**Background**

A public health service fits powered artificial legs to adults amputated above the knee. It buys by tender for its fitting clinics, which align, adjust and service each leg with hand tools. It needs a complete leg, from socket to foot, with a powered knee and a powered ankle. This is a premium product.

**Goals**

- Carry wearers of up to 115 kg.
- Climb stairs with 1.2 N m at the knee per kg of wearer. Push off with 1.7 N m per kg at the ankle.
- Bend the knee at least 110° and swing it at 250°/s.
- Move the foot 15° up and 30° down at 200°/s. Let it tilt and turn 8° each way on uneven ground.
- Walk 5,000 strides on a charge.
- Run 3 million strides before drive parts are changed.
- If power fails, a straight knee must carry the wearer and a bent one must not drop suddenly. One button on the leg cuts the drives.

**Constraints**

- 150 legs a year.
- No more than 5.7 kg with socket.
- Sole to socket base adjustable from 555 to 595 mm.
- Below the socket, no wider than 140 mm. Foot at most 320 mm long and 110 mm wide.
- The clinics' standard fittings: four-sided pyramid on a dome, four M6 screws on a 36 mm square, 30 mm leg tube.
- On-board 36 V supply.
- Sweat, dust, splashes and air up to 40 °C. No immersion.
- Structural tests to ISO 10328 before release.
- The maker is a prosthetics workshop with a small precision metal shop. It has nobody trained in carbon lay-up, and this volume will not repay large moulding tools.

# The design

## What the leg has to carry

Places are in mm: x runs back from the tube's axis, z up from the floor.

- Weight: 115 × 9.81 = 1130 N.
- Stairs: 1.2 × 115 = 138 N m at the knee.
- Push-off: 1.7 × 115 = 196 N m at the ankle.
- All the weight on the ball of the foot, 155 mm ahead of the knee's turning centre: 1130 × 0.155 = 175 N m, which presses the knee straight.

## Where the joints and drives go

| Choice | Option | Result |
|---|---|---|
| Knee joint | Plain hinge at x 25, z 497 | Safe when straight, but a 90 mm drive drum there reaches z 542, 2 mm under the pyramid's face |
| | **Four-bar linkage** | Same turning centre, with the drum down at z 400. It costs knee moment |
| Knee drive | Screw behind the knee, 40 mm arm | 66 mm stroke for 110°, so over 130 mm long when open, in a 150 mm calf that must hold the battery |
| | **Motor and strain wave gear in the drum** | Leaves the calf free |
| Ankle drive | A second strain wave gear | 420 g of gear, 85 mm across, where the tilt joint must sit |
| | **Ball screw under the ankle** | 141 g of screw and nut, in a 48 mm can |
| Tilt and turn | Driven | Two more motors, for motion that the ground gives anyway |
| | **Rubber springs** | Passive, with metal stops |

## A knee that stands without power

In the straight leg the lines of the two link pairs meet at x 25, z 497. The socket's axis is at x 6, so the weight presses the knee straight with 1130 × 0.019 = 21 N m. A 16 × 40 × 4 rubber pad takes this. After 1 mm of squeeze, metal lands beside it take over. With all the weight on the ball of the foot the stop sees about 2.8 kN.

The side links turn 70° and the knee block 53° more on them, which makes 123° of flexion. At that end a cast rib lands on a bumper, then on the housing's horn round it.

## Getting stair torque out of a 90 mm drum

- Motor: 2 N m peak × 0.72 × 160 = 230 N m. Rated, 0.7 N m gives 81.
- Gear: size 25, 229 N m at repeated peaks. Its 85 mm ring already fills the 90 mm drum.
- Linkage: past 40° of flexion the knee turns up to 1.72 times as far as the links, which leaves 133 N m. At 15° it is 112.
- Speed: 4800 rpm / 160 = 180°/s at the links and about 310°/s at the knee. At 110° of flexion the ratio is 1.54, so 277°/s; at the stop it is 1.3, so 235.
- Dowels: eight of 4 mm at 21 mm radius pass the torque to the drive link, 229 / 0.021 / 8 = 1.4 kN each.

The drive link runs with the output hub in a four-point bearing, 50 × 66 × 8. The inner link idles on a 50 × 65 × 7 bearing on the end of the motor housing.

## An ankle that pushes in one direction and gives in two

The cross hangs a 52 mm lever below the ankle. The motor turns the nut of a 12 × 2 ball screw that pulls on the instep.

- Motor: of the push-off's 196 N m the toe buffer gives 30 at 10° up, which leaves 166 for the drive. A 22 mm stack, with 1.1 N m, would give only 148, so the stack is 26 mm long and gives 1.3 N m peak.
- Thrust: 2π × 1.3 × 0.9 / 0.002 = 3.68 kN. On a 47.5 mm arm that is 175 N m peak, and 63 rated.
- Speed: where the arm is longest, 52 mm, 250°/s needs about 6,800 rpm of the motor's 7,000.
- Bearings: three 7905 angular contact bearings take the thrust. Two of them share the pull of push-off, under which one alone would last 2.9 million strides.
- Turn: a crossed roller bearing good for 276 N m. With the toes 15° up, drive and toe buffer together put up to 175 + 70 = 245 on it, and the weight counts as 0.44 × 1130 × 0.026 = 13 more. The buffer's 70 is assumed and must be measured before this bearing is settled.
- Tilt: four buffers give 3.3 N m a degree, or 189 a radian. The joint lies 116 mm above the floor, so the weight tips it with 1130 × 0.116 = 131 N m a radian, and the wearer stands stably.

Carbon would flex at the ball of the foot, but we cannot lay it up. The 4 mm foot plate is aluminium, so the toe is rolled up at a 200 mm radius and push-off rolls over it.

## Materials and processes at 150 a year

| Pieces | Material | Process and what it asks |
|---|---|---|
| Outer and inner socket | PP, LDPE | Drape-formed over the limb's shape; room for scatter in wall |
| Socket connector | Titanium grade 2 | Turned, milled; bears sweat |
| Pyramid, pins | Stainless 420 | Turned, flats milled, hardened; pins ground for lined bushes |
| Knee block, housing, links, fork, cross, foot frame | 7075-T6 | Milled; inside corners to suit the cutter |
| Hubs, shafts, can, sleeve, tube | 7075-T6 | Turned, then milled or drilled |
| Knee shield, instep | A356 | Investment cast, T6; 0.8 mm stock on milled faces |
| Calf, knee cap, collar, lids, cell cage | PA12 | Sintered, so no tools |
| Foot plate, forefoot leaf | 7075-T6 | Laser cut, bent, rolled |
| Heel, sole, pads, buffers | Natural rubber | Moulded or cut |
| Power key | Silicone | Moulded |

Motors, gear, ball screw, bearings, bushes, the knee's joint encoder, cells, cell guard and suction valve are bought.

## Battery and leads below the knee

Ten 18650 cells in series give 36 V, 3.4 Ah and 122 Wh. They stand round the tube, in the calf. Battery, boards and both drives are all below the thigh, so no lead crosses the knee. The knee's leads pass the moving inner link in a fixed duct. The ankle's leads run down inside the tube, coiled for length adjustment and turning.

The calf's oval key opens the drive supply when held for two seconds, without help from the controller. Above 43.5 V a chopper burns braking energy in a 10 ohm resistor on the knee housing.

## Building and servicing it

1. Build the output hub, the knee motor and the ankle actuator on the bench.
2. Put the output bearing, hub, gear and motor into the housing, then fit load cell and tube.
3. Fit rear links and knee block, then side links and shield, driver, lid, pyramid and cap.
4. Slide the battery up the tube, then the finished ankle. Close the calf.
5. Set the socket on its pyramid and align it.

Four M8 set screws align the socket and two M5 screws clamp the length. The calf shells come off with the leg whole. Changing the battery means taking the ankle off, which I accept for a slim calf. The clinic gets it as a finished pack: cage, cells, covers, guard and charging jack. With the calf open, it pulls the plugs and the tube's grommet, takes the ankle off with its leads, undoes the two cage screws and draws the old pack down. The main board moves across on its four screws, so the leg keeps its settings.

## Check against the brief

- **115 kg, ISO 10328:** to be tested.
- **Stairs:** missed by 4% at 115 kg (133 of 138 N m past 40° of flexion); met there up to 110 kg if the assumed efficiency holds. The rated 81 N m is only 47 at the knee, so how long the motor can climb in 40 °C air has to be worked out. Nearer straight the knee gives less, 112 N m at 15°. The upper pivot must go higher, until past 40° the knee turns at most 229 / 138 = 1.66 times as far as the links. That takes 8 mm, but there its bore runs into the knee cap's rear screw, so knee block, cap and side links have to be redrawn round it; the speed left at 110° and the drive's assumed efficiency of 0.72 have to be checked.
- **Push-off:** not shown. At 10° up drive and toe buffer give 175 + 30 = 205 of 196 N m, but with an assumed efficiency of 0.9; at 0.85 it is 195. The drive alone serves 103 kg, so at 115 kg the buffer must give at least 21 N m; to be tested. If they fall short, the buffer must be stiffer or the stack longer. The motor's heat in steady walking is still to be calculated.
- **Knee bend and speed:** bend met, 123°. Speed not shown: at the motor's full 4,800 rpm it is at least 277°/s up to 110°, where 250 needs about 4,330. I must still find what speed is left under load on a low battery; if it is less, the motor needs a faster winding. In the last few degrees it falls to 235.
- **Ankle:** met, 20° up, 35° down, 250°/s; 10° of tilt and turn each way. At 15° up the toe buffer pushes back with 70 N m, more than the drive's rated 63, so the drive holds that only briefly.
- **5,000 strides a charge:** to be tested; 122 Wh leaves at most 88 J a stride.
- **3 million strides:** to be tested. Full push-off at 115 kg loads the screw with a mean of 1.9 kN, under which a nut of ten circuits, rated 8.2 kN, would last only 2.6 million. With eleven circuits it is rated 8.2 × 1.1^0.86 = 8.9 kN and lasts (8.9/1.9)³ = 103 million turns; at 31 turns a stride, 3.3 million strides.
- **Power failure:** missed. A straight knee holds by geometry while the load passes ahead of its turning centre. On the heel's rear edge the load may pass behind it. There is no brake: shorted windings slow a bent knee but do not hold it. How fast it sinks under 115 kg isn't known yet, nor whether the short lasts when the 5 V standby supply is dead too; both must be settled before release. A spring catch, held open by drive power, must lock the knee once it is straight and the power is gone, with a hand release for sitting down. Its place and strength have to be worked out: with all the weight on the heel's rear edge, 45 mm behind the turning centre, it must hold 1130 × 0.045 = 51 N m. To be tested.
- **Stop button:** met, when held for two seconds.
- **Mass:** missed. I estimate about 6.63 kg against 5.7. Metal in place of carbon is part of the price. I see no cheap way to save 0.93 kg, and the catch adds more: will the buyer take a heavier leg?
- **Length:** met, 549 to 599 mm.
- **Width and foot:** met, 126 mm at the knee cap; foot 287 × 96 mm, and 106 mm wide over the ankle's cover.
- **Standard fittings, 36 V:** met.
- **Hand tools:** met for alignment and length. The battery comes as a finished pack, for the clinic to swap with hand tools once the ankle is off; to be tried.
- **Sweat, dust, splashes, 40 °C:** to be tested. The ball screw has a felt wiper but no bellows. If dust wears it out before 3 million strides, a bellows must be added.
- **Cost:** not costed.

The model below still lacks the catch and the higher pivot. I will release no leg until the catch is in and tested, a bent knee is shown to sink slowly without power, knee and ankle give the moments and speeds asked for, the ISO 10328 tests are passed and the buyer has accepted the mass.

design.py (build123d, millimetres) builds the pieces and their assembly, and ends with product, the parts list, where each made piece names the folder of its shop programs. Its other words: bodies: what moves as one, the first standing still; joins: how the copies of a body hold; joints: a tree, each at 0 in the pose drawn; holds_by: the pair that keeps a setting, or hand, or load; stops: copies that meet at the end of a range; loops: pins that close a linkage; couples: gears, screws, belts and cables; cables: drawn only; order: each copy with the way it comes from, and how far; show: about six seconds of the product at work; stands: false if it is held, hung or bolted down; mounted: what a wall, door or bench holds; bends: pressed aside as the other moves; limbs: a latch, tab or flap that bends as part of its piece; carries: the load of its use; yearly: how many are made in a year; spec: the ratings, loads, sizes and flows of such a product; drives: what moves each axis; tools: tool points with their payload; unit: two parts of one bought reducer or screw; tolerances: datums, sizes and fits that matter, by piece. Part 1 of 4:

FILE: design.py
"""Powered above-knee prosthetic leg: socket, four-bar knee, battery calf, telescopic tube, three-axis ankle-foot.
The toes point to -x and the outer side of the leg is -y. Sizes in mm."""
import math
from functools import cache

from build123d import *

# ---------------------------------------------------------------- axes
KNEE_X, KNEE_Z = -20, 400  # pivot A, the drum's axis and the origin of the knee's pieces
PIVOT_B = (54, 18)  # shank to rear links
PIVOT_C = (51, 45)  # rear links to knee block
PIVOT_D = (58, 124)  # side links to knee block; the higher it lies, the less of the knee's moment is multiplied onto the gear
KNEE_DRIVE_RANGE = 70  # the side links turn 70 and the block 53 more on them: 123 degrees of knee flexion
TUBE_TRAVEL = 25  # each way
ANKLE_Z = 116  # where roll and pitch cross, the origin of the ankle's pieces
YAW_RANGE, ROLL_RANGE, TOES_UP, TOES_DOWN = 10, 10, 20, 35
LEVER, LEVER_LEAN = 52, 14  # the cross's lever, and how far it leans back
TRUNNION = (LEVER * math.sin(math.radians(LEVER_LEAN)), -LEVER * math.cos(math.radians(LEVER_LEAN)))
SCREW_Z = ANKLE_Z + TRUNNION[1]
EYE_X = -93  # the ball screw's pin in the instep

# ---------------------------------------------------------------- fits and fasteners
LEAD_IN, BUSH_LEAD_IN = 0.4, 1  # the second clears the bend under the flange of an ISO 3547 bush
BOND = 0.04  # play on the diameter of a bonded seat
PRESS, DOWEL_PRESS = 0.03, 0.02  # the reamer lies this much under a ground pin, or under an m6 dowel's nominal size
DOWEL_SLIP, DOWEL_ZONE = 0.03, 0.015  # a seat that slips over a pressed dowel is this much over its size, and both seats lie within this zone
SEAT_FIT = 0.005  # k5 and M6: a bearing's ring is this much tight
PILOT_FIT, PILOT_ZONE = 0.01, 0.025  # play on the diameter of the pilots that centre the strain wave set, and the zone in which the cup's pilot lies
CAST_STOCK = 0.8  # on the castings' faces that are milled
PIN_HEAD, PIN_HEAD_T, PIN_BORE, PIN_TAIL = 3, 1.5, 6, 2.6  # a head is this much wider than its pin; the tail carries the clip
CLIP = (7, 14, 0.9)  # DIN 6799: groove, outside, thickness
PITCH = {2.5: 0.45, 3: 0.5, 4: 0.7, 5: 0.8, 6: 1, 8: 1.25}
CLEAR = {2.5: 2.9, 3: 3.4, 4: 4.5, 5: 5.5, 6: 6.6}
SUNK_HEAD = 2.24  # ISO 10642, in diameters
HEX_KEY = {2.5: 2, 3: 2.5, 4: 3, 5: 4, 6: 5}
COVER_WALL, CALF_WALL = 2, 2.4
MAGNET_D, MAGNET_H, MAGNET_SUNK = 6, 2.5, 0.5  # diametric encoder magnet; it stands proud of a steel pin, which would short its field

# ---------------------------------------------------------------- socket and pyramid (origin: the socket's underside)
SOCKET_X, SOCKET_Z = 6, 574
SOCKET_ROWS = [  # height, centre x, half length, half width, tilt
    (0, 0, 29, 29, 0), (6, 0, 39, 39, 0), (14, 0, 50, 50, 0), (26, 0, 61, 59, 0), (44, 0, 71, 68, 1), (70, 0, 81, 76, 4), (104, 1, 90, 83, 8),
    (140, 3, 99, 89, 12), (172, 5, 107, 95, 15), (188, 5, 113, 99, 16), (197, 5, 116, 102, 16)]
SOCKET_LEAN = 0.3  # the rim also falls toward the outer side, by this share of the tilt
SOCKET_WALL = 4.5
BRIM_R, BRIM_SUNK = 6, 1  # the soft bead over both rims
LINER_WALL, LINER_GAP = 1.4, 1  # the inner socket; its gap takes up the scatter of forming
ANCHOR_BORE, ANCHOR_T, ANCHOR_PCD, DISH_T, DISH_RIM, DISH_ROWS = 20, 5.5, 37, 2.5, 3, 3  # its dish lines the socket's bowl up to the third row
SPACER_D, SPACER_BORE = 8, 5.3  # the anchor's screws bear on these and not on plastic, which would creep
PLUG_D, PLUG_T, PLUG_FLAT_D, PLUG_EDGE, PLUG_STEM, PLUG_KEY = 50, 3, 31, 0.8, 6.5, (6, 3, 3)  # it clamps the inner socket's floor to the anchor; radius, size and depth of its spanner holes
PLUG_RING, PLUG_GROOVE = (24, 2), (2.7, 1.5)  # the O-ring under its head keeps the suction
VALVE_Z, VALVE_Y, VALVE_LEAN, VALVE_D = 44, 68, 22, 16  # suction valve on the inner side
VALVE_SEAT_D, VALVE_LIP_D, VALVE_BODY_D, VALVE_WAY_D, VALVE_GRIP = 16.6, 19, 22, 24, (-7.8, -6.5)  # its seat snaps into the inner socket's wall and stands clear in the outer one
RECEIVER_D, RECEIVER_BORE, RECEIVER_H = 46, 28, 20.5
CUP_FLAT_R, CUP_SLOPE, CUP_R, CUP_T = 29, 30, 53, 2  # the connector's cup
PRONG_R, PRONG_TIP, PRONG_ROOT, PRONG_GAP = 39, 12, 42, 10
BLOCK_TOP = 144  # above pivot A
ADAPTER_SQUARE, PYRAMID_BASE, PYRAMID_BASE_T = 36, 52, 5  # four-hole prosthetic adapter: M6 on a 36 square
DOME_R, DOME_Z, NECK_Z, PYRAMID_H = 20, -3, 13, 25  # standard prosthetic pyramid on its dome
PYRAMID_NECK, PYRAMID_FLANK, PYRAMID_D, GRIP_Z, PYRAMID_ROOT_R = 12, 14, 23, 20.5, 3  # the flanks run into the dome's top by this radius
PYRAMID_HOLLOW, PYRAMID_WAIST = (20, 6), (30, 10)
PYRAMID_Z = KNEE_Z + BLOCK_TOP

# ---------------------------------------------------------------- knee linkage (origin: pivot A)
LINK_Y, LINK_T = 39, 8
WHEEL_R, IDLER_R = 42, 38
ARM_RIMS = [(36, 62, -28), (32, 79, -26), (*PIVOT_D, 9.5), (-9, 103, 15), (-47, 49, -23)]
IDLER_POCKETS, IDLER_POCKET_DEPTH = [[(-16, 49, 5), (1, 49, 5)], [(-9, 79, 11), (-4, 104, 8)], [(-4, 104, 8), (44, 120, 5.5)]], 6.5  # in its inner face; the drive link is solid
SPOKES, WINDOWS, WINDOW_TURN, WINDOW_R, WINDOW_L, WINDOW_W = 8, 6, 157.5, 32.5, 17, 10  # no windows under the arm
RIM_NOTCHES, RIM_PITCH, RIM_NOTCH_D, RIM_NOTCH_DEPTH = 16, 15, 6.5, 1.8
REAR_LINK_Y, REAR_EYE_R = 22, 10
REAR_BELLY = ((PIVOT_B[0] + PIVOT_C[0]) / 2, (PIVOT_B[1] + PIVOT_C[1]) / 2, 12.5)  # on the back only: the front passes close to the drum
REAR_RIMS = [(*PIVOT_B, REAR_EYE_R), REAR_BELLY, (*PIVOT_C, REAR_EYE_R)]
PIN_D, PIN_FLAT, MAIN_PIN_D, MAIN_PIN_SEAT = 10, 0.5, 12, 4.5
SHAFT_PLAY = 0.03  # off a pin that runs in a bush
BUSH_WALL, END_PLAY = 1, 0.05
BOSS_R, BOSS_Y = 11, REAR_LINK_Y - BUSH_WALL - END_PLAY
MAIN_BOSS_Y = LINK_Y - BUSH_WALL - END_PLAY
BLOCK_WEB, BLOCK_BAR_T, BLOCK_BAR_W, BLOCK_BOSS_R, BLOCK_CORE = 10, 11, 50, 10, (26, 13.5)
PYRAMID_X = SOCKET_X - KNEE_X
STOP_X, STOP_Z, STOP_PAD, STOP_GIVE = -21, 107, (16, 40, 4), 1  # extension stop: a pad of 80 Shore A, and metal once it has given 1
BUMPER_D, BUMPER_H, BUMPER_Z, BUMPER_PROUD = 12, 6, 53, 1.5  # flexion stop: the shield's rib lands on it, then on the horn round it
HORN_X, HORN_TOP, HORN_W, HORN_TIP_R = 12, 60.5, 18, 4  # its round tip stays clear of the shield's wall
HORN = [(HORN_X, 30, 0), (29, 30, 0), (20, HORN_TOP, 3), (HORN_X, HORN_TOP, HORN_TIP_R)]
RIB_X, RIB_Z, RIB_BEVEL = HORN_X - BUMPER_PROUD, 49, 4  # the rib as it meets the bumper; its bevel clears the horn's root
RIB = [(-30, 20, 0), (RIB_X - RIB_BEVEL, RIB_Z - RIB_BEVEL, 0), (RIB_X, RIB_Z, 0), (RIB_X, 80, 0), (-30, 80, 0)]
NOSE_Z, NOSE_T, NOSE_X = STOP_Z + STOP_PAD[2], 8, (STOP_X - STOP_PAD[0] / 2, STOP_X + STOP_PAD[0] / 2)
BLOCK_RIMS = [
    (*PIVOT_C, BLOCK_BOSS_R), (71, 76, -20), (*PIVOT_D, BLOCK_BOSS_R), (60, BLOCK_TOP - 3, 3), (-8, BLOCK_TOP - 3, 3), (NOSE_X[0], NOSE_Z + NOSE_T, 0), (NOSE_X[0], NOSE_Z, 0),
    (2, NOSE_Z - 25, -25), (58, 78, 30)]
BLOCK_WINDOW = [(-6, 122, 4.5), (33, 122, 4.5), (33, BLOCK_TOP - BLOCK_BAR_T - 4.5, 4.5), (2, BLOCK_TOP - BLOCK_BAR_T - 4.5, 4.5)]
BLOCK_EYE = (42, 103, 8)  # a lightening hole
CAP_ROWS = [  # z, front, back, half width, fullness
    (70, -58, 74, 62, 3.3), (97, -52, 82, 63, 3.6), (119, -46, 83, 61, 3.7), (133, -41, 80, 58, 3.4), (143, -36, 74, 53, 3), (149, -30, 68, 46, 3), (151, -23, 61, 40, 3)]
CAP_EDGE = [(-70, 60, 0), (95, 60, 0), (95, 100, 0), (14, 100, 14), (-12, 77, 12), (-70, 77, 0)]
CAP_ARCH = [(-52, 60, 0), (52, 60, 0), (48, 84, 20), (0, 122, 34), (-48, 84, 20)]
CAP_SCREW_X, CAP_BOSS_D, CAP_BOSS_H = (-6, 58), 10, 3
SHIELD_X, SHIELD_EDGE, SHIELD_WALL, DRUM_ROOM = -16, -26, 2.2, 47.5
SHIELD_ROWS = [(14, -51, 35), (28, -55, 41), (50, -58, 44), (75, -56, 44), (98, -48, 41), (116, -38, 36)]  # z, front, half width
LEDGE_X, LEDGE_T, LAND_Y = NOSE_X[1], 8, (21.5, 27)  # the extension stop's ledge, and its metal lands beside the pad
SHIELD_WEB_Y = 36  # a web from each end of the ledge to the tab under it shares the stop's load among the screws
TAB_SCREW, LEDGE_SCREW = (-12, 62), (-18, STOP_Z - LEDGE_T / 2)  # near the arms' neutral axis, and in the slack corner of their bend
SHIELD_SCREWS, SHIELD_TAB_R, SHIELD_TAB_Y = [TAB_SCREW, LEDGE_SCREW], 6, 31

# ---------------------------------------------------------------- knee drive: stations along y
GEAR_RATIO = 160  # strain wave set, size 25, of the high-torque (CSG) kind; its screws are of class 12.9
SPLINE_D, SPLINE_W, SPLINE_PCD, SPLINE_SCREWS, GEAR_PD = 85, 10, 75, 12, 63.5
DRUM_CORE_D, DRUM_CORE_R, DRUM_CORE_L, HORN_BAY = 8.5, 39.2, 26.5, 2  # lightening holes between the spline's screws; the bay under the horn stays solid
CUP_BOSS_D, CUP_BORE, CUP_PCD, CUP_SCREWS, CUP_BOSS_T, CUP_DEPTH = 40, 20, 30, 8, 5.3, 21.8
CUP_DOWEL, CUP_DOWELS, CUP_DOWEL_R = (4, 12), 8, 14  # they carry the torque, 2 kN each at the peak; the boss is ordered with their holes
CUP_DOWEL_PLAY = 0.06  # in those holes, for the scatter of their places; retaining compound fills it, so that all the pins bear
HUB_DOWELS, HUB_DOWEL_R, HUB_DOWEL_SEAT = 8, 21, 6.5  # the same pins pass it on to the drive link, 1.4 kN each, shut in between blind seats
WAVE_HUB_D, WAVE_HUB_H, WAVE_BORE, KEY_W, KEY_L, KEY_DEPTH = 25, 5.2, 11, 4, 8, 2.5
DRUM_R, DRUM_NOSE_R, DRUM_Y0, DRUM_Y1, CUP_ROOM, DRUM_MOUTH = 45, 37, -38.5, 32.5, 67, 87
OUTPUT_BEARING, OUTPUT_BEARING_Y = (50, 66, 8), -37
BEARING_CLIP, CLIP_GAP, CLIP_PLAY = (62.6, 68.6, 1), 8, 0.1  # it holds the output bearing against its lip
IDLER_BEARING = (50, 65, 7)
HUB_Y, HUB_PCD, HUB_PILOT, HUB_BORE, HUB_SHOULDER_D, CUP_RING_T = -27, 41, 20, 14, 54, 2
SPLINE_Y = HUB_Y + CUP_DEPTH
PLATE_Y = SPLINE_Y + SPLINE_W
FLANGE_Y, FLANGE_T, MOUTH_Y = PLATE_Y + 3, 4, PLATE_Y + 4
WAVE_TOP = PLATE_Y + WAVE_HUB_H
FRONT_BEARING, FRONT_BEARING_Y = (12, 21, 5), 11.4
REAR_BEARING, REAR_BEARING_Y, REAR_FLOAT = (8, 16, 5), 33.7, 0.1
KNEE_MOTOR = dict(od=60, stack=14, winding=4.2, gap_d=42, bore=33)
STACK_Y, MOTOR_SHELL_D, MOTOR_WALL_Y, MOTOR_END_Y, DRIVER_FLOOR_Y, DRIVER_Y = 17.5, 63.5, 36.5, 38.5, 39.6, 44.4
SHAFT_END = DRIVER_Y - 2.4
DRIVER_D, DRIVER_PCD, DRIVER_ROOM, DRIVER_POST_D, BOARD_T = 44, 37, 46, 5.5, 1.6
DRIVER_FLAT, PHASE_TURN, SIGNAL_TURN, POWER_TURN = 19, 90, 210, 330  # each kind of lead has one of the board's three flats
KNEE_DRIVER_TURN = 120  # the knee's driver turns its power flat down, to the duct
SIGNAL_PLUGS = (-3.3, 3.9)  # data and joint encoder, along their flat
WIRE_HOLE_D, POWER_HOLE_R, POWER_HOLES, PHASE_HOLE_R, PHASE_HOLES, THERMISTOR_X = 2.15, 15, (2.6, -2.6), 16.8, (4.6, 0, -4.6), 9.1  # plated holes for the soldered leads, along their flats
# A soft pad, stuck to the metal behind each motor, is squeezed under its driver's transistors. Length, width and thickness as sold, and its place toward the phases' flat
KNEE_PAD, KNEE_PAD_R, ANKLE_PAD, ANKLE_PAD_R = (25, 8, 5.5), 10.5, (25, 5, 4), 12.3
LID_H, KNEE_LID_H, LID_WALL, LID_NOTCH = 5.5, 7.6, 1.4, (6, 3.8)
LEAD_PORT_R, LEAD_PORT_D = 16.5, 10
DUCT_W, DUCT_H, DUCT_FLOOR_END, DUCT_BEND, DUCT_END, DUCT_DROP = 11, 3, 43, 48, 59, 6  # the lid's duct bridges the idler link and dips into the calf
SHAFT_CORES, SHAFT_CORE_D, SHAFT_CORE_R = 6, 6.5, 11.5
BASE_Z, BASE_T, BASE_X, BASE_END, HOUSING_WEB, BASE_CORE = -45, 15, (-39, 56), 51, 16, (12, 13)
LOAD_SCREW_X, LOAD_SCREW_Y = (-32, 39), 14
CALF_SCREW_Z = (-37, -17)
ENCODER_X, ENCODER_W, ENCODER_HOLES, ENCODER_GAP = (-7, 23), 15, (13.5, 19.5), 2.5  # the ankle's encoder board; its chip is on the origin
ANKLE_ENCODER_TURN, ENCODER_PAD_R = 195, 3.2
ENCODER_PLUG = (5, -4)
CODE_RING = (68, 80, 2)  # the knee's absolute encoder is on pivot A, which turns one way through the whole range; its ring lies flush in the idler link
READER_X, READER_W, READER_GAP, READER_LUG_T, READER_HOLES = (33.5, 46, 52.5), 14, 0.5, 2.5, [(49.5, -3.5), (49.5, 3.5)]
RESISTOR, RESISTOR_AT, RESISTOR_EYE = (21, 16, 5), (45, -37), 5.3  # TO-247 braking resistor; the housing is its heat sink
BLEND = 4.5  # the inside corners that the cutter leaves

# ---------------------------------------------------------------- calf (origin: the tube's axis, on the floor's level)
LOAD_CELL_Z, LOAD_CELL_T, LOAD_FILLET = KNEE_Z + BASE_Z, 8, 2
LOAD_NECK_L, LOAD_NECK_BORE, LOAD_WEB = 16, 20, (4, 8)  # the web is solid so far above and below the spigot's root
LOAD_PLATE_Z = LOAD_CELL_Z - LOAD_CELL_T
SPIGOT_L, SPIGOT_BORE, CROSS_PIN_DOWN = 30, 16, 20
GAUGE_W, GAUGE_H, GAUGE_T, GAUGE_Z = 5, 7, 0.3, LOAD_PLATE_Z - 10.5
TUBE_D, TUBE_WALL, TUBE_Z = 30, 2.5, 180  # 30 mm prosthetic leg tube
TUBE_TOP = LOAD_PLATE_Z - LOAD_NECK_L
GUIDE_Z, GUIDE_W, GUIDE_DEPTH = 213, 4.1, 1.5
ENTRY_Z, ENTRY_TURN, ENTRY_D, ENTRY_NOTCH = 268, 125, 12, 8  # where the ankle's leads enter the tube; their plugs pass, and the cage's collar is open over them
CELL_D, CELL_L, CELL_Z, CELL_RING, CELL_PLAY = 18.4, 65, 277, 25.7, 0.3  # 18650 cells
CELL_PITCH = 2 * CELL_RING * math.sin(math.radians(22.5))
CELL_OUTER = CELL_RING * math.cos(math.radians(22.5)) + CELL_PITCH * math.cos(math.radians(30))
CELL_CHAIN = [(CELL_RING, 157.5), (CELL_OUTER, 135), *((CELL_RING, 112.5 - 45 * k) for k in range(6)), (CELL_OUTER, -135), (CELL_RING, -157.5)]  # in series
STRAP_W, STRAP_T, TAB_L, TAB_END_W = 8, 0.3, 9.5, 5
TAP_W, TAP_L, TAP_WAY = 3, 10, (4, 14)  # each strap's tongue stands out of a notch in the cage, and its tap lead is soldered to it
CELL_SEAT_D, CELL_COVER_T = 14, 0.5  # the cells stand on shoulders, and their straps lie in slots under a cover
CAGE_WALL, CAGE_RING_H, CAGE_RING_Z, CAGE_COLLAR_D, CAGE_COLLAR_TOP, CAGE_FOOT, CAGE_FRONT = 1.3, 12, (-1.2, 54), 37, -3, -17, -37
MAIN_BOARD_X, MAIN_BOARD_W, MAIN_BOARD_H, MAIN_BOARD_Z = -40, 42, 64, CELL_Z + 32
MAIN_BOARD_HOLES = [(y, z) for y in (-17, 17) for z in (-25, 25)]
MAIN_PLUGS = {"knee power": 14.9, "knee data": 3.9, "ankle data": -3.9, "ankle power": -14.9, "battery": 10.5, "resistor": -2.2, "gauges": -14.5, "charger": 9}  # along their edges
JACK_Z, JACK_TAB_T = CELL_Z - 9, 2.5
GUARD_SIZE, GUARD_Y, GUARD_Z = (22, 3.5, 56), -34.5, CELL_Z + 4  # the cells' protection board
CALF_ROWS = [(240, -43, 29, 31, 2.2), (256, -50, 33, 37, 2.3), (275, -56, 38, 44.5, 2.7), (315, -63, 40, 47.5, 2.6), (357, -68, 42, 50, 2.6), (396, -69, 42, 50, 2.6)]
CALF_TOP, CALF_HEM = (383, 393), (243, 264)  # front, back
CALF_SEAM_X, CALF_SEAM, CALF_LAP = -12, 0.2, 3  # the two shells part under the drum
FRONT_SCREW_Z, BACK_SCREW_X, BACK_SCREW_Z, CALF_BOSS_T = 256.5, 31, 269, 3  # the shells' screws into the cell cage
HOOK_X, HOOK_D, HOOK_H = -54, 5, 3.5  # the front shell's peg in the load cell
KEY_Z, KEY_LONG, KEY_WIDE, KEY_X, KEY_FACE_T = 317, 36, 15, -62, 4
KEY_FRAME_W, KEY_FRAME_T, KEY_BARB, KEY_SKIN, KEY_STEM_D = 2, 1.5, 0.7, 1.2, 5
SWITCH_H, KEY_GAP = 2.5, 0.7  # the switch on the main board, and the air between it and the key's stem
NOTCH_TOP, NOTCH_W = 283, 15

# ---------------------------------------------------------------- sleeve, fork and cross (origin: the ankle's centre)
SLEEVE_D, SLEEVE_FLAT, SLEEVE_Z = 54, 40, (34, 116)
SIGHT_D, SIGHT_X, SIGHT_Z = 4, 11, (54, 72, 90)  # these holes show how deep the tube sits
SLIT_W, SAW_R, SAW_X, SAW_Z = 2, 25, -36, 68  # the clamp's slit runs out as the saw leaves it
CLAMP_X, CLAMP_Z, CLAMP_SEAT, CLAMP_NOTCH = -20, (108, 94), 7, 9.2
SLEEVE_CORES, SLEEVE_CORE_D, SLEEVE_CORE_R, SLEEVE_CORE_L = (-29, 0, 29), 9, 21, 76  # lightening holes
PANEL_W, PANEL_DEPTH, PANEL_Z, PANEL_TOPS = 27, 2, 50, (110, 88)  # a sunk panel in each flat; the inner side's ends under the guide screw
YAW_BEARING, YAW_BEARING_Z = (40, 65, 10), 23  # it bears 276 N m
YAW_THREAD, YAW_NUT_D, YAW_NUT_FLATS, YAW_NUT_T = 38, 48, 46, 6
HEAD_D, HEAD_W, HEAD_Z, HEAD_LIP_D, HEAD_BORE = 77, 72, (15.5, 32.75), 56, 50  # the bonded bearing stands 0.25 proud, so the flange clamps even the narrowest ring
HEAD_REBATE = (34, 18)  # it clears the foot frame's ears at full roll
YAW_FLANGE_T, YAW_FLANGE_RELIEF, YAW_FLANGE_PCD, YAW_FLANGE_TURNS = 4, 1.5, 71, (15, 42)
LUG_X, LUG_W, LUG_Z, LUG_STEP_X, LUG_STEP_Z, LUG_STEP_W = (20, 28), 21, -8.5, 34, 7.5, 28
LUG_SLOT, LUG_WAY_Z, HEAD_FLOOR = (14, 6), 12, 12  # the leads' plugs pass, and the head's bore opens into their slot
# The ankle's springs are rubber of 80 Shore A. Yaw: 0.8 N m a degree. Roll: 3.3 N m a degree, 37 N m at the stop. Toes up: 30 N m at 10 degrees, 70 at 15.
PAD_SIZE, PAD_PRELOAD, PAD_WALL = (32, 9, 8), 0.7, 3  # the yaw pads press on the sleeve's flats
ROLL_BUFFER, ROLL_BUFFER_AT, ROLL_PRELOAD = (15, 24), (19, 25.5), 2.5
TOE_BUFFER, TOE_BUFFER_X, TONGUE_X, TONGUE_TOP = (20, 30), -49, -57, 26  # it shares late stance with the drive
BUFFER_SUNK, BUFFER_DRAFT = 1.5, 0.5
BRIDGE, CROSS_Y, LEG_T, LEG_EYE_R, PITCH_PIN_DEPTH = 20, 36, 6, 10, 14
PITCH_WAY_D, PITCH_GROOVE, PITCH_SET_Y = 8, (8.6, 4), 27  # a pitch pin stops on a step, and a set screw stands in its groove
WING_X, WING_Y, LEG_ROOT = 28, 17, 13
BRIDGE_ROOT_R, LUG_ROOT_R = 4, 3  # the ankle's moment passes these roots of cross and fork at every stride
HEEL_SPUR, TOE_SPUR, SPUR_T = (25, 39.5), (-23, -41), 4  # where the legs' spurs land under the foot frame at the ends of the range
TRUNNION_D, TRUNNION_THREAD, TRUNNION_HEAD, TRUNNION_FLATS = 8, 10, (17, 3), 14

# ---------------------------------------------------------------- ankle actuator: stations back from the trunnions
CAN_D, CAN_WAIST_D, CAN_FRONT, CAN_BACK, CAN_THREAD = 48, 46, -54.5, 34, 44
BELT_D, BELT_W, BELT_Y = 49, 17, 29
# Walking with 115 kg loads the screw with a cubic mean of 1.9 kN for 31 turns a stride: the nut lasts 3.3 million strides, and the bearings 12.
THRUST_BEARING, THRUST_Z = (25, 42, 9), -46  # three 7905 angular contact bearings: two in tandem take push-off, and one faces them
ANKLE_MOTOR = dict(od=43, stack=26, winding=4, gap_d=31, bore=22)
ANKLE_STACK_Z, TAIL_BEARING, TAIL_BEARING_Z = -12, (17, 26, 5), 29
SCREW_D, SCREW_LEAD, SCREW_L, SCREW_STUD, STUD_L = 12, 2, 90.5, 8, 11  # one lead stays behind the nut's balls with the toes fully up
NUT_D, NUT_FLANGE, NUT_L, NUT_THREAD, NUT_NOSE = 21, (29, 3), 29, 18, 9  # eleven circuits of balls lie in flange and body; the nose is plain inside
ROTOR_END, ROTOR_BORE, ROTOR_MAGNET_D, ROTOR_NECK_R = 37, 13, 14, 9.8
VENT_D, VENT_Z = 3, 22  # the air that the screw displaces behind its sealed nut passes into the can
END_PLATE_Z, END_FLANGE_T, END_SCREW_Z, ANKLE_DRIVER_Z = 26, 2, 29, 39.4
END_WAY_D, END_WAY_R = 6, 17.2
WIPER, SPANNER_R = (12, 18, 3), 15
EYE_L, EYE_R, EYE_W, EYE_PIN_D = 17, 8, 12, 8  # the screw seats on its shoulder, with its stud 1 short of the bush

# ---------------------------------------------------------------- foot (origin: the floor under the ankle)
FRAME_Z, FRAME_T, EAR_Y, EAR_T, EAR_R = 93, 8, CROSS_Y + BUSH_WALL + END_PLAY, 6, 11
FRAME_RIMS = [(-86, -11, 7), (-73, -33.5, -14), (-22, -7, 40), (14, -7, 40), (46, -32, 7), (40, -30, 5), (27, -EAR_Y + 6, -6), (-24, -EAR_Y + 13, -13)]  # the outer half; the other is its mirror
FRAME_TOP = FRAME_Z + FRAME_T
EAR_TOE_X, EAR_TOE_R = -39, 15  # push-off bends the frame where the ears end, so they run out gently toward the toes
EAR_RIMS = [
    (EAR_TOE_X - 0.2, FRAME_TOP - 1, 0), (32, FRAME_TOP - 1, 0), (32, FRAME_TOP, 0), (31, FRAME_TOP + 3, -3), (22, 107, 5), (0, ANKLE_Z, EAR_R), (-19, 111, 5),
    (EAR_TOE_X, FRAME_TOP + EAR_TOE_R, -EAR_TOE_R), (EAR_TOE_X - 0.2, FRAME_TOP, 0)]
POST_X, POST_Y, POST_D = 46, 32, 10
INSTEP_SCREW = (-81, 10.3)  # over the clevis' cheeks
COLLAR_ROWS = [(99, -65, 62, 52, 2.4), (118, -65, 64, 53, 2.4), (134, -59, 63, 51, 2.4), (145, -51, 59, 47, 2.4), (153, -44, 52, 42, 2.4)]
COLLAR_HEM, COLLAR_SCREWS = 103, [(14, 107.5), (22.5, 107.5)]
COLLAR_TOP = [(-75, 104, 0), (-52, 132, 30), (-36, 145, 20), (10, 147, 40), (40, 153.5, 0), (75, 153.5, 0), (75, 170, 0), (-75, 170, 0)]
COLLAR_NOTCH = [(-50, 95, 0), (5, 95, 0), (-2, 110, 5), (-50, 113, 4)]
COLLAR_GAP, COLLAR_GAP_Z, COLLAR_DIP_W, COLLAR_DIP = 66, 117, 70, 143  # the open front; the dip behind the tube
INSTEP_X, INSTEP_WALL, INSTEP_FLOOR, INSTEP_ROOF = -74.5, 2.5, 8, 79
INSTEP_ROWS = [(12, -150, 43), (25, -145, 42), (45, -133, 39), (62, -121, 34), (78, -108, 27), (87, -100, 23), (FRAME_Z, -93, 19)]  # z, front, half width
INSTEP_FLANKS = [0, 2, 4, 5, 0, 0, 0]  # push-off pulls on the rims, so each row's flanks are this much thicker than the wall
INSTEP_EDGE = [(-104, 0, 0), (-104, 64, 20), (-86, INSTEP_ROOF, 8), (INSTEP_X, INSTEP_ROOF, 0), (INSTEP_X, 100, 0), (-170, 100, 0), (-170, 0, 0)]
CLEVIS_GAP, CLEVIS_T, CLEVIS_R = 13, 7.5, 9.5
INSTEP_FEET = [(-113, -25), (-113, 25), (-123, 0)]
INSTEP_DOWEL, INSTEP_DOWEL_X = (5, 16), (-87, -79)  # they take the ball screw's pull into the frame
SOLE_T, PLATE_T, LEAF_T, HEEL_H = 3, 4, 5, 33
ROCKER_X, ROCKER_R, ROCKER_ANGLE = -130, 200, 20  # metal cannot bend at the ball as carbon does, so the toe is rolled up and push-off rolls over it
RAMP_X, RAMP_ANGLE, RAMP_R = -98, 16, 20
RAMP_END = RAMP_X + (HEEL_H - SOLE_T) / math.tan(math.radians(RAMP_ANGLE))
FOOT_RIMS = [(-176, 0, 41), (-135, 62, 110), (-20, -236, -200), (38, -7, 32)]  # toe, ball, waist, heel; the other side is their mirror
LEAF_RIMS = [(-152, -8, 30), (-112, -35, 8), (-112, 35, 8), (-152, 8, 30)]
TOE_SCREW_TURN, TOE_SCREW_Y, TOE_WASHER = 9, 22, (4.3, 12, 1)
SOLE_END, SOLE_HOLE, HEEL_FRONT, HEEL_WALL = -102, 12, -26, 4
HEEL_CELLS = [(-22, 5, 32), (9, 35, 33), (39, 63, 25)]  # hollows: from, to, half width
HEEL_NOTCH_R, HEEL_NOTCH_H, HEEL_NOTCH_DRAFT = 5.2, 3.5, 5  # the mould's halves shut on each other along the notches' sides


# ================================================================ helpers
def polar(r, degrees):
    return r * math.cos(math.radians(degrees)), r * math.sin(math.radians(degrees))


def on_flat(turn, r, along=0.0):
    """A place r out from the centre toward turn, and so far along to the left."""
    (x, y), (u, v) = polar(r, turn), polar(along, turn + 90)
    return x + u, y + v


def at(x, y, z, out=(0, 0, 1)):
    """A place on a face, looking out of it: holes go in and screws stand there."""
    return Location(Plane((x, y, z), z_dir=out))


def side(y):
    """A sketch plane across the leg at y, with x and z as its axes."""
    return Plane.XZ.offset(-y)


def mirrored(rims):
    return [(x, -y, r) for x, y, r in reversed(rims)]


def belt(rims, plane=Plane.XY):
    """The outline of a belt laid anticlockwise round circles (x, y, radius); a negative radius is a hollow."""
    runs = []
    for (x0, y0, r0), (x1, y1, r1) in zip(rims, rims[1:] + rims[:1]):
        way = math.atan2(y1 - y0, x1 - x0) + math.asin((r0 - r1) / math.hypot(x1 - x0, y1 - y0))
        out = Vector(math.sin(way), -math.cos(way))
        runs.append((Vector(x0, y0) + out * r0, Vector(x1, y1) + out * r1))
    with BuildSketch(plane) as sketch:
        with BuildLine():
            for (start, end), (onward, _) in zip(runs, runs[1:] + runs[:1]):
                Line(start, end)
                if (onward - end).length > 1e-6:
                    TangentArc(end, onward, tangent=end - start)
        make_face()
    return sketch.sketch


def rounded(corners, plane=Plane.XY):
    """A polygon through (x, y, corner radius)."""
    with BuildSketch(plane) as sketch:
        Polygon(*(c[:2] for c in corners), align=None)
        for x, y, r in corners:
            if r:
                fillet(sketch.vertices().sort_by_distance((x, y, 0))[0], r)
    return sketch.sketch


def oblong(x0, x1, y0, y1, r=0, plane=Plane.XY):
    return rounded([(x0, y0, r), (x1, y0, r), (x1, y1, r), (x0, y1, r)], plane)


def disc(x, y, r, plane=Plane.XY):
    with BuildSketch(plane) as sketch:
        with Locations((x, y)):
            Circle(r)
    return sketch.sketch


def blended(*outlines, r=BLEND):
    """Outlines on Plane.XY as one, with round inside corners."""
    with BuildSketch() as sketch:
        add(outlines)
        offset(amount=r)
        offset(amount=-r)
    return sketch.sketch


def roots(part, z):
    """The edges round what stands on a piece's level face at z."""
    return [edge for face in part.faces().filter_by(Plane.XY) if math.isclose(face.center().Z, z) for wire in face.inner_wires() for edge in wire.edges()]


def chamfered(section):
    """A turned section (radius, z) with the corners cut that carry a third number."""
    points = []
    for before, (r, z, *cut), after in zip(section[-1:] + section[:-1], section, section[1:] + section[:1]):
        for other in (before, after) if cut else ():
            share = cut[0] / math.hypot(other[0] - r, other[1] - z)
            points.append((r + (other[0] - r) * share, z + (other[1] - z) * share))
        points += [] if cut else [(r, z)]
    return points


def lathe(section):
    return rounded([(r, z, 0) for r, z in chamfered(section)], Plane.XZ)


def turned(section):
    with BuildPart() as part:
        revolve(lathe(section), Axis.Z)
    return part.part


def pin_seat(d):
    """The hole that grips a ground pin, whose size leaves play in a bush of bore d."""
    return d - SHAFT_PLAY - PRESS


def hole(d, depth):
    Cylinder(d / 2, depth, align=(Align.CENTER, Align.CENTER, Align.MAX), mode=Mode.SUBTRACT)


def post(d, height):
    Cylinder(d / 2, height, align=(Align.CENTER, Align.CENTER, Align.MIN))


def funnel(d, depth):
    Cone(d / 2 - depth, d / 2, depth, align=(Align.CENTER, Align.CENTER, Align.MAX), mode=Mode.SUBTRACT)


def seat(d, depth, lead_in=LEAD_IN):
    """A bore with its lead-in."""
    hole(d, depth)
    funnel(d + 2 * lead_in, lead_in)


def bush_seat(bore, depth):
    seat(bore + 2 * BUSH_WALL, depth, BUSH_LEAD_IN)


def sunk(d, depth):
    """The way of an ISO 10642 screw."""
    hole(CLEAR[d], depth)
    funnel(SUNK_HEAD * d, (SUNK_HEAD * d - CLEAR[d]) / 2)


def tapped(d, depth):
    """A blind thread, with the tap drill's run-out."""
    hole(d, depth)
    hole(d - PITCH[d], depth + 2 * PITCH[d])


def oval(z, front, back, half, fullness):
    """A level section: 2 is an ellipse, 3 and more are fuller."""
    def point(turn):
        c, s = polar(1, turn)
        reach = (abs(c) ** fullness + abs(s) ** fullness) ** (-1 / fullness)
        return (front + back) / 2 + (back - front) / 2 * c * reach, half * s * reach

    with BuildSketch(Plane.XY.offset(z)) as sketch:
        with BuildLine():
            Spline(*(point(turn) for turn in range(0, 360, 15)), periodic=True)
        make_face()
    return sketch.sketch


def inside(rows, wall, lid=False):
    """The rows of the room in a cover; it runs out at both ends unless the top is a lid."""
    room = []
    for k, (z, front, back, half, fullness) in enumerate(rows):
        low, high = rows[max(k - 1, 0)], rows[min(k + 1, len(rows) - 1)]
        slopes = [abs(high[i] - low[i]) / (high[0] - low[0]) for i in (1, 2, 3)]
        lean = math.atan(sum(slopes) / 3)
        steps = [wall * math.cos(lean)] * 3 if lid else [wall * math.hypot(1, s) for s in slopes]
        room.append([z - wall * math.sin(lean) * lid, front + steps[0], back - steps[1], half - steps[2], fullness])
    room[0][0] = rows[0][0] - 1
    room[-1][0] += 0 if lid else 1
    return [tuple(row) for row in room]


def skin(rows):
    with BuildPart() as body:
        loft([oval(*row) for row in rows])
    return body.part


def dome_rows(rows, middle):
    return [(z, front, 2 * middle - front, half, 2.4) for z, front, half in rows]


X, Y, Z = Vector(1, 0, 0), Vector(0, 1, 0), Vector(0, 0, 1)


# ================================================================ socket
def socket_plane(row, rise):
    z, x, _, _, tilt = row
    return Plane(Location((x, 0, z), (SOCKET_LEAN * tilt, tilt, 0))).offset(rise)


def socket_step(k, inset):
    """How far in and up a row lies in a form that is inset from the outer one."""
    low, high = SOCKET_ROWS[max(k - 1, 0)], SOCKET_ROWS[min(k + 1, len(SOCKET_ROWS) - 1)]
    return polar(inset, math.degrees(math.atan2(high[2] - low[2], high[0] - low[0])))


def socket_body(inset=0.0):
    """The socket's outer form, or a form inset from it, which runs out past the rim. Inside the wall it also clears the anchor's dish."""
    sections = []
    for k, (_, _, long, wide, _) in enumerate(SOCKET_ROWS):
        inward, rise = socket_step(k, inset + DISH_T * (inset > SOCKET_WALL) * 0.4 ** max(0, k + 1 - DISH_ROWS))
        with BuildSketch(socket_plane(SOCKET_ROWS[k], rise)) as section:
            Ellipse(long - inward, wide - inward)
        sections.append(section.sketch)
    with BuildPart() as body:
        loft(sections)
    return body.part


def socket_room(inset, floor):
    with BuildPart() as room:
        add(socket_body(inset))
        split(bisect_by=Plane.XY.offset(floor))
    return room.part


CUP_RISE = (CUP_R - CUP_FLAT_R) * math.tan(math.radians(CUP_SLOPE))
ANCHOR_HOLES = [polar(ANCHOR_PCD / 2, 45 + 90 * k) for k in range(4)]
VALVE_PLACE = at(SOCKET_ROWS[4][1], VALVE_Y, VALVE_Z, (0, *polar(1, -VALVE_LEAN)))
LINER_INSET, LINER_Z = SOCKET_WALL + LINER_GAP, SOCKET_WALL + ANCHOR_T


def make_socket():
    with BuildPart() as socket:
        add(socket_body())
        add(socket_room(SOCKET_WALL, SOCKET_WALL), mode=Mode.SUBTRACT)
        with Locations(VALVE_PLACE * Pos(0, 0, 2)):
            hole(VALVE_WAY_D, 12)
        with Locations(*((x, y, SOCKET_WALL) for x, y in ANCHOR_HOLES)):
            hole(SPACER_D + 0.1, SOCKET_WALL)
    return socket.part


def make_inner_socket():  # soft polyethylene; with its plug unscrewed it lifts out, which bares the anchor's screws
    with BuildPart() as liner:
        add(socket_room(LINER_INSET, LINER_Z))
        add(socket_room(LINER_INSET + LINER_WALL, LINER_Z + LINER_WALL), mode=Mode.SUBTRACT)
        split(bisect_by=socket_plane(SOCKET_ROWS[-1], 0), keep=Keep.BOTTOM)
        with Locations(VALVE_PLACE):
            hole(VALVE_D, 12)
        with Locations((0, 0, LINER_Z + LINER_WALL)):
            hole(ANCHOR_BORE + 0.5, LINER_WALL)
    return liner.part


# ================================================================ covers and sculpted metal
CAP_SCREWS = [at(x, 0, BLOCK_TOP + CAP_BOSS_H) for x in CAP_SCREW_X]


def make_knee_cap():
    half = PYRAMID_BASE / 2 + 0.6
    with BuildPart() as cap:
        add(skin(CAP_ROWS))
        with BuildPart(mode=Mode.SUBTRACT):
            add(skin(inside(CAP_ROWS, COVER_WALL, lid=True)))
            with Locations(*((x, 0, BLOCK_TOP + 10) for x in CAP_SCREW_X)):
                hole(CAP_BOSS_D + 1, 10)  # these stay as the bosses
        extrude(rounded(CAP_EDGE, Plane.XZ), 80, both=True, mode=Mode.SUBTRACT)
        extrude(rounded(CAP_ARCH, Plane.YZ), 80, dir=-X, mode=Mode.SUBTRACT)
        extrude(oblong(PYRAMID_X - half, PYRAMID_X + half, -half, half, 7, Plane.XY.offset(BLOCK_TOP - 1)), 20, dir=Z, mode=Mode.SUBTRACT)
        with Locations(*CAP_SCREWS):
            hole(CLEAR[4], CAP_BOSS_H)
            with Locations((0, 0, 10)):
                hole(8.2, 10)
    return cap.part


TAB_HOLES, LEDGE_HOLES = ([at(x, way * LINK_Y, z, Y * way) for way in (-1, 1)] for x, z in SHIELD_SCREWS)
SHIELD_TAB_Z = (TAB_SCREW[1] - SHIELD_TAB_R, TAB_SCREW[1] + SHIELD_TAB_R)
SHIELD_WEB_Z = (SHIELD_TAB_Z[1], STOP_Z - LEDGE_T)


def shield_front():
    """All that lies ahead of the shield's rim."""
    with BuildPart() as front:
        extrude(oblong(-90, SHIELD_EDGE, -10, 140, 0, Plane.XZ), 70, both=True)
        extrude(disc(0, 0, DRUM_ROOM, Plane.XZ), 70, both=True, mode=Mode.SUBTRACT)
    return front.part


def shield_room():
    with BuildPart() as room:
        add(skin(inside(dome_rows(SHIELD_ROWS, SHIELD_X), SHIELD_WALL)))
        extrude(oblong(-90, 0, -60, 60, 0, Plane.XY.offset(STOP_Z)), LEDGE_T, dir=-Z, mode=Mode.SUBTRACT)
        for way in (-1, 1):
            extrude(oblong(-90, 0, *SHIELD_TAB_Z, 0, side(way * SHIELD_TAB_Y)), 30, dir=Y * way, mode=Mode.SUBTRACT)
            extrude(oblong(-90, 0, *SHIELD_WEB_Z, 0, side(way * SHIELD_WEB_Y)), 30, dir=Y * way, mode=Mode.SUBTRACT)
            extrude(oblong(-90, 0, way * LAND_Y[0], way * LAND_Y[1], 0, Plane.XY.offset(STOP_Z)), STOP_PAD[2] - STOP_GIVE, dir=Z, mode=Mode.SUBTRACT)
        rib = Rot(0, 0, KNEE_DRIVE_RANGE) * rounded(RIB)  # the flexion stop
        extrude(Plane.XZ * rib, 60, both=True, mode=Mode.SUBTRACT)
    return room.part


def shield_tabs(stock):
    reach = LINK_Y + stock
    with BuildPart() as tabs:
        extrude(oblong(SHIELD_EDGE, LEDGE_X, -reach, reach, 0, Plane.XY.offset(STOP_Z)), LEDGE_T, dir=-Z)
        for way in (-1, 1):
            outline = [(SHIELD_EDGE, SHIELD_TAB_Z[0], 0), (*TAB_SCREW, SHIELD_TAB_R), (SHIELD_EDGE, SHIELD_TAB_Z[1], 0)]
            extrude(belt(outline, side(way * SHIELD_TAB_Y)), reach - SHIELD_TAB_Y, dir=Y * way)
            extrude(oblong(SHIELD_EDGE, LEDGE_X, *SHIELD_WEB_Z, 0, side(way * SHIELD_WEB_Y)), reach - SHIELD_WEB_Y, dir=Y * way)
            extrude(oblong(*NOSE_X, way * LAND_Y[0], way * LAND_Y[1], 0, Plane.XY.offset(STOP_Z)), STOP_PAD[2] - STOP_GIVE, dir=Z)
    return tabs.part


def shield_casting(stock=0.0):
    with BuildPart() as shield:
        add(skin(dome_rows(SHIELD_ROWS, SHIELD_X)))
        add(shield_room(), mode=Mode.SUBTRACT)
        add(shield_front(), mode=Mode.INTERSECT)
        add(shield_tabs(stock))
    return shield.part


def make_knee_shield():
    with BuildPart() as shield:
        add(shield_casting())
        with Locations(*TAB_HOLES):
            hole(4, LINK_Y - SHIELD_TAB_Y)
        with Locations(*LEDGE_HOLES):
            tapped(4, 9.5)
    return shield.part


CALF_SCREWS = [at(KNEE_X + BASE_X[1] + CALF_BOSS_T, 0, KNEE_Z + z, X) for z in CALF_SCREW_Z]
FRONT_SCREW, BACK_SCREW = at(CAGE_FRONT - CALF_BOSS_T, 0, FRONT_SCREW_Z, -X), at(BACK_SCREW_X + CALF_BOSS_T, 0, BACK_SCREW_Z, X)


def key_outline(x, grow=0.0):
    with BuildSketch(Plane.YZ.offset(x)) as outline:
        with Locations((0, KEY_Z)):
            SlotOverall(KEY_LONG + 2 * grow, KEY_WIDE + 2 * grow, rotation=90)
    return outline.sketch


@cache
def calf_shell():
    """Both shells as one; their bosses, key frame, hook and web stand in its room."""
    front, back = CALF_ROWS[-1][1], CALF_ROWS[-1][2]
    web_x, shelf_z = CAGE_FRONT - CALF_BOSS_T, LOAD_PLATE_Z - 0.3
    with BuildPart() as calf:
        add(skin(CALF_ROWS))
        with BuildPart(mode=Mode.SUBTRACT):
            add(skin(inside(CALF_ROWS, CALF_WALL)))
            with Locations(*(place * Pos(0, 0, 12) for place in CALF_SCREWS)):
                hole(12, 12 + CALF_BOSS_T)
            with Locations(BACK_SCREW * Pos(0, 0, 12)):
                hole(9, 12 + CALF_BOSS_T)
            extrude(key_outline(KEY_X + KEY_FACE_T + KEY_FRAME_T, 2), 15, dir=-X, mode=Mode.SUBTRACT)
            extrude(oblong(front, CAGE_FRONT, -10, 10, 0, Plane.XY.offset(FRONT_SCREW_Z - 5.5)), 11, dir=Z, mode=Mode.SUBTRACT)
            extrude(oblong(front - 5, HOOK_X + 3.5, -6, 6, 3, Plane.XY.offset(shelf_z)), 5, dir=-Z, mode=Mode.SUBTRACT)
        with Locations((HOOK_X, 0, shelf_z)):
            add(turned([(0, 0), (HOOK_D / 2, 0), (HOOK_D / 2, LOAD_PLATE_Z + HOOK_H - shelf_z, 0.8), (0, LOAD_PLATE_Z + HOOK_H - shelf_z)]))
        top = [(front - 5, CALF_TOP[0], 0), (back + 5, CALF_TOP[1], 0), (back + 5, 410, 0), (front - 5, 410, 0)]
        hem = [(-60, 230, 0), (45, 230, 0), (45, CALF_HEM[1], 0), (10, CALF_HEM[1] - 3, 30), (-30, CALF_HEM[0], 30), (-60, CALF_HEM[0], 0)]
        for outline in (rounded(top, Plane.XZ), rounded(hem, Plane.XZ), disc(KNEE_X, KNEE_Z, DRUM_R + 1.5, Plane.XZ)):
            extrude(outline, 70, both=True, mode=Mode.SUBTRACT)
        extrude(key_outline(KEY_X + KEY_FACE_T), 15, dir=-X, mode=Mode.SUBTRACT)
        extrude(key_outline(KEY_X + 10, -KEY_FRAME_W), 10, dir=-X, mode=Mode.SUBTRACT)
        extrude(oblong(-NOTCH_W / 2, NOTCH_W / 2, 220, NOTCH_TOP, 6, Plane.YZ.offset(web_x)), 40, dir=-X, mode=Mode.SUBTRACT)
        duct = DUCT_W / 2 + LID_WALL + 0.5  # the knee's duct comes in at the seam
        extrude(oblong(KNEE_X - duct, CALF_SEAM_X + CALF_SEAM, KNEE_Z - DUCT_END - 0.5, KNEE_Z, 0, Plane.XZ), 70, dir=Y, mode=Mode.SUBTRACT)
        for places, d, head in ((CALF_SCREWS, 4, 8.2), ([FRONT_SCREW, BACK_SCREW], 3, 6.2)):
            with Locations(*places):
                hole(CLEAR[d], 5)
                with Locations((0, 0, 10)):
                    hole(head, 10)
    return calf.part

def calf_rear(play):
    """What lies behind the seam, with the back shell's lap, which is the wall's inner half; play widens it."""
    with BuildPart() as rear:
        add(skin(inside(CALF_ROWS, CALF_WALL / 2 - play)))
        split(bisect_by=Plane.YZ.offset(CALF_SEAM_X - CALF_LAP - play))
        extrude(oblong(-60, 60, 220, 420, 0, Plane.YZ.offset(CALF_SEAM_X - play)), 70, dir=X)
    return rear.part


def make_calf_front():
    with BuildPart() as shell:
        add(calf_shell())
        add(calf_rear(CALF_SEAM / 2), mode=Mode.SUBTRACT)
    return shell.part


def make_calf_back():
    with BuildPart() as shell:
        add(calf_shell())
        add(calf_rear(-CALF_SEAM / 2), mode=Mode.INTERSECT)
    return shell.part


KEY_STEM_X, KEY_BACK = MAIN_BOARD_X - BOARD_T - SWITCH_H - KEY_GAP, KEY_X + KEY_FACE_T + KEY_FRAME_T + 1.5


def key_hollow():
    with BuildPart() as hollow:
        extrude(key_outline(KEY_BACK, -KEY_FRAME_W - KEY_SKIN), KEY_BACK - KEY_X - KEY_SKIN, dir=-X)
    return hollow.part


def make_power_key():  # smoked, so that the board's lamp shines through
    with BuildPart() as key:
        extrude(key_outline(KEY_X, -0.2), KEY_FACE_T, dir=X)
        fillet(key.faces().sort_by(Axis.X)[0].edges(), 1)
        extrude(key_outline(KEY_X + KEY_FACE_T, -KEY_FRAME_W), KEY_FRAME_T, dir=X)  # the neck and its barb
        extrude(key_outline(KEY_X + KEY_FACE_T + KEY_FRAME_T, KEY_BARB - KEY_FRAME_W), KEY_BACK - KEY_X - KEY_FACE_T - KEY_FRAME_T, dir=X, taper=30)
        add(key_hollow(), mode=Mode.SUBTRACT)
        with Locations(at(KEY_X + KEY_SKIN, 0, KEY_Z, X)):
            post(KEY_STEM_D, KEY_STEM_X - KEY_X - KEY_SKIN)
    return key.part


COLLAR_PLACES = [at(x, way * (EAR_Y + EAR_T + 3), z, Y * way) for x, z in COLLAR_SCREWS for way in (-1, 1)]


def make_ankle_collar():
    with BuildPart() as collar:
        add(skin(COLLAR_ROWS))
        with BuildPart(mode=Mode.SUBTRACT):
            add(skin(inside(COLLAR_ROWS, COVER_WALL)))
            with Locations(*(place * Pos(0, 0, 12) for place in COLLAR_PLACES)):
                hole(9, 15)  # these stay as the bosses
        split(bisect_by=Plane.XY.offset(COLLAR_HEM))
        for outline in (COLLAR_TOP, COLLAR_NOTCH):
            extrude(rounded(outline, Plane.XZ), 70, both=True, mode=Mode.SUBTRACT)
        extrude(oblong(-COLLAR_GAP / 2, COLLAR_GAP / 2, COLLAR_GAP_Z, 190, 12, Plane.YZ), 80, dir=-X, mode=Mode.SUBTRACT)
        extrude(oblong(-COLLAR_DIP_W / 2, COLLAR_DIP_W / 2, COLLAR_DIP, 190, 12, Plane.YZ), 80, dir=X, mode=Mode.SUBTRACT)
        with Locations(*COLLAR_PLACES):
            hole(CLEAR[3], 4)
            with Locations((0, 0, 10)):
                hole(6.2, 10)
    return collar.part


def instep_front():
    """All that lies ahead of the instep's rim."""
    with BuildPart() as front:
        extrude(rounded(INSTEP_EDGE, Plane.XZ), 70, both=True)
    return front.part


def instep_room():
    rows = inside(dome_rows(INSTEP_ROWS, INSTEP_X), INSTEP_WALL)
    with BuildPart() as room:
        add(skin([(z, front, back, half - flank, fullness) for (z, front, back, half, fullness), flank in zip(rows, INSTEP_FLANKS)]))
        split(bisect_by=Plane.XY.offset(INSTEP_ROWS[0][0] + INSTEP_FLOOR))
        split(bisect_by=Plane.XY.offset(INSTEP_ROOF), keep=Keep.BOTTOM)
    return room.part


def instep_clevis():
    rims = [(EYE_X, SCREW_Z, CLEVIS_R), (EYE_X + CLEVIS_R + 2, INSTEP_ROOF + 1, 0), (-103.5, INSTEP_ROOF + 1, 0), (-118.5, 61, 0), (-130.5, 44, 0)]
    with BuildPart() as clevis:
        for way in (-1, 1):
            extrude(belt(rims, side(way * CLEVIS_GAP / 2)), CLEVIS_T, dir=Y * way)
    return clevis.part


def instep_casting(stock=0.0):
    with BuildPart() as instep:
        add(skin(dome_rows(INSTEP_ROWS, INSTEP_X)))
        add(instep_room(), mode=Mode.SUBTRACT)
        add(instep_front(), mode=Mode.INTERSECT)
        add(under_plate(PLATE_T + LEAF_T), mode=Mode.SUBTRACT)
        add(instep_clevis())
        if stock:
            extrude(instep.faces().sort_by(Axis.Z)[-1], stock)
    return instep.part


def make_instep():  # T6, as the knee shield
    with BuildPart() as instep:
        add(instep_casting())
        with Locations(*(at(EYE_X, way * (CLEVIS_GAP / 2 + CLEVIS_T), SCREW_Z, Y * way) for way in (-1, 1))):
            seat(pin_seat(EYE_PIN_D), CLEVIS_T)
        with Locations(*((x, 0, FRAME_Z) for x in INSTEP_DOWEL_X)):
            seat(INSTEP_DOWEL[0] + DOWEL_SLIP, INSTEP_DOWEL[1] - FRAME_T + 1)
        with Locations(*((INSTEP_SCREW[0], way * INSTEP_SCREW[1], FRAME_Z) for way in (-1, 1))):
            tapped(6, 13.5)
        with Locations(*(at(x, y, INSTEP_ROWS[0][0], -Z) for x, y in INSTEP_FEET)):
            hole(5, INSTEP_FLOOR)
    return instep.part


# ================================================================ foot
FOOT_OUTLINE = FOOT_RIMS + mirrored(FOOT_RIMS[1:])
POSTS = [(POST_X, way * POST_Y) for way in (-1, 1)]
TOE_SCREWS = [Pos(ROCKER_X, way * TOE_SCREW_Y, ROCKER_R) * Rot(0, TOE_SCREW_TURN, 0) * Pos(0, 0, SOLE_T + PLATE_T + LEAF_T - ROCKER_R) for way in (-1, 1)]  # on the leaf


def ramp(rise):
    """The side view of the foot plate's underside, or of a face that much above it."""
    shift, radius = rise * math.tan(math.radians(RAMP_ANGLE / 2)), ROCKER_R - SOLE_T - rise
    ball = ROCKER_X - radius * math.tan(math.radians(ROCKER_ANGLE / 2))
    return [(-230, SOLE_T + rise + (ball + 230) * math.tan(math.radians(ROCKER_ANGLE)), 0), (ball, SOLE_T + rise, radius),
            (RAMP_X - shift, SOLE_T + rise, RAMP_R + PLATE_T - rise), (RAMP_END - shift, HEEL_H + rise, RAMP_R + rise), (80, HEEL_H + rise, 0)]


def under_plate(rise=0.0):
    with BuildPart() as under:
        extrude(rounded([*ramp(rise), (80, -20, 0), (-230, -20, 0)], Plane.XZ), 60, both=True)
    return under.part


def footprint(outline, rise):
    """The faces that an outline covers on the foot plate's underside, or that much above it."""
    with BuildPart() as plug:
        add(under_plate(rise))
        extrude(outline, 60, both=True, mode=Mode.INTERSECT)
    return [face for face in plug.faces() if face.normal_at().Z > 0.5]


def sole_outline():
    with BuildSketch() as outline:
        add(belt(FOOT_OUTLINE))
        split(bisect_by=Plane.YZ.offset(SOLE_END), keep=Keep.BOTTOM)
    return outline.sketch


def make_foot_plate():
    with BuildPart() as plate:
        thicken(footprint(belt(FOOT_OUTLINE), 0), PLATE_T)
        with Locations(*((x, y, HEEL_H + PLATE_T) for x, y in POSTS)):
            hole(CLEAR[5], PLATE_T)
        with Locations(*(at(x, y, SOLE_T, -Z) for x, y in INSTEP_FEET)):
            sunk(5, PLATE_T)
        with Locations(*TOE_SCREWS):
            hole(4, LEAF_T + PLATE_T + 1)
    return plate.part


def make_forefoot_leaf():
    with BuildPart() as leaf:
        thicken(footprint(belt(LEAF_RIMS), PLATE_T), LEAF_T)
        with Locations(*((x, y, SOLE_T + PLATE_T + LEAF_T) for x, y in INSTEP_FEET)):
            hole(CLEAR[5], LEAF_T)
        with Locations(*(place * Pos(0, 0, 1) for place in TOE_SCREWS)):
            hole(CLEAR[4], LEAF_T + 2)
    return leaf.part


def make_sole():
    with BuildPart() as sole:
        thicken(footprint(sole_outline(), -SOLE_T), SOLE_T)
        with Locations(*((x, y, SOLE_T) for x, y in INSTEP_FEET)):
            hole(SOLE_HOLE, SOLE_T)
    return sole.part


def heel_hollows():
    with BuildPart() as hollows:
        for x0, x1, half in HEEL_CELLS:
            for way in (-1, 1):
                extrude(oblong(x0, x1, way * HEEL_WALL / 2, way * half, 7, Plane.XY.offset(HEEL_WALL)), 40, dir=Z)
        for x, y in POSTS:  # for the screws' heads
            extrude(belt([(x, y, HEEL_NOTCH_R), (x, 1.3 * y, HEEL_NOTCH_R)], Plane.XY.offset(HEEL_H - HEEL_NOTCH_H)), 10, dir=Z, taper=-HEEL_NOTCH_DRAFT)
    return hollows.part


def heel_block():
    with BuildPart() as block:
        extrude(belt(FOOT_OUTLINE), 45, dir=Z)
        split(bisect_by=Plane.YZ.offset(HEEL_FRONT))
        fillet(block.faces().sort_by(Axis.X)[0].edges().filter_by(Axis.Z), 8)
        fillet(block.faces().sort_by(Axis.Z)[0].edges(), 4)
    return block.part


def make_heel():
    with BuildPart() as heel:
        add(heel_block())
        add(under_plate(), mode=Mode.INTERSECT)
        add(heel_hollows(), mode=Mode.SUBTRACT)
    return heel.part


def make_heel_post():
    with BuildPart() as pillar:
        revolve(lathe(POST_SECTION), Axis.Z)
        with Locations(at(0, 0, POST_L), at(0, 0, 0, -Z)):
            tapped(5, 14)
    return pillar.part


def encoder_place(x, y, z, turn):
    """A joint encoder board that looks at a pin's end at y."""
    across, up = polar(1, turn)
    return Location(Plane((x, y + ENCODER_GAP + BOARD_T, z), x_dir=(across, 0, up), z_dir=-Y))


def encoder_holes(x, z, turn):
    return [(x + polar(r, turn)[0], z + polar(r, turn)[1]) for r in ENCODER_HOLES]


POST_L = FRAME_Z - HEEL_H - PLATE_T
POST_SECTION = [(0, 0), (POST_D / 2, 0, LEAD_IN), (POST_D / 2, POST_L, LEAD_IN), (0, POST_L)]
EAR_FACE = EAR_Y + EAR_T
FRAME_SCREWS = [(INSTEP_SCREW[0], way * INSTEP_SCREW[1]) for way in (-1, 1)]
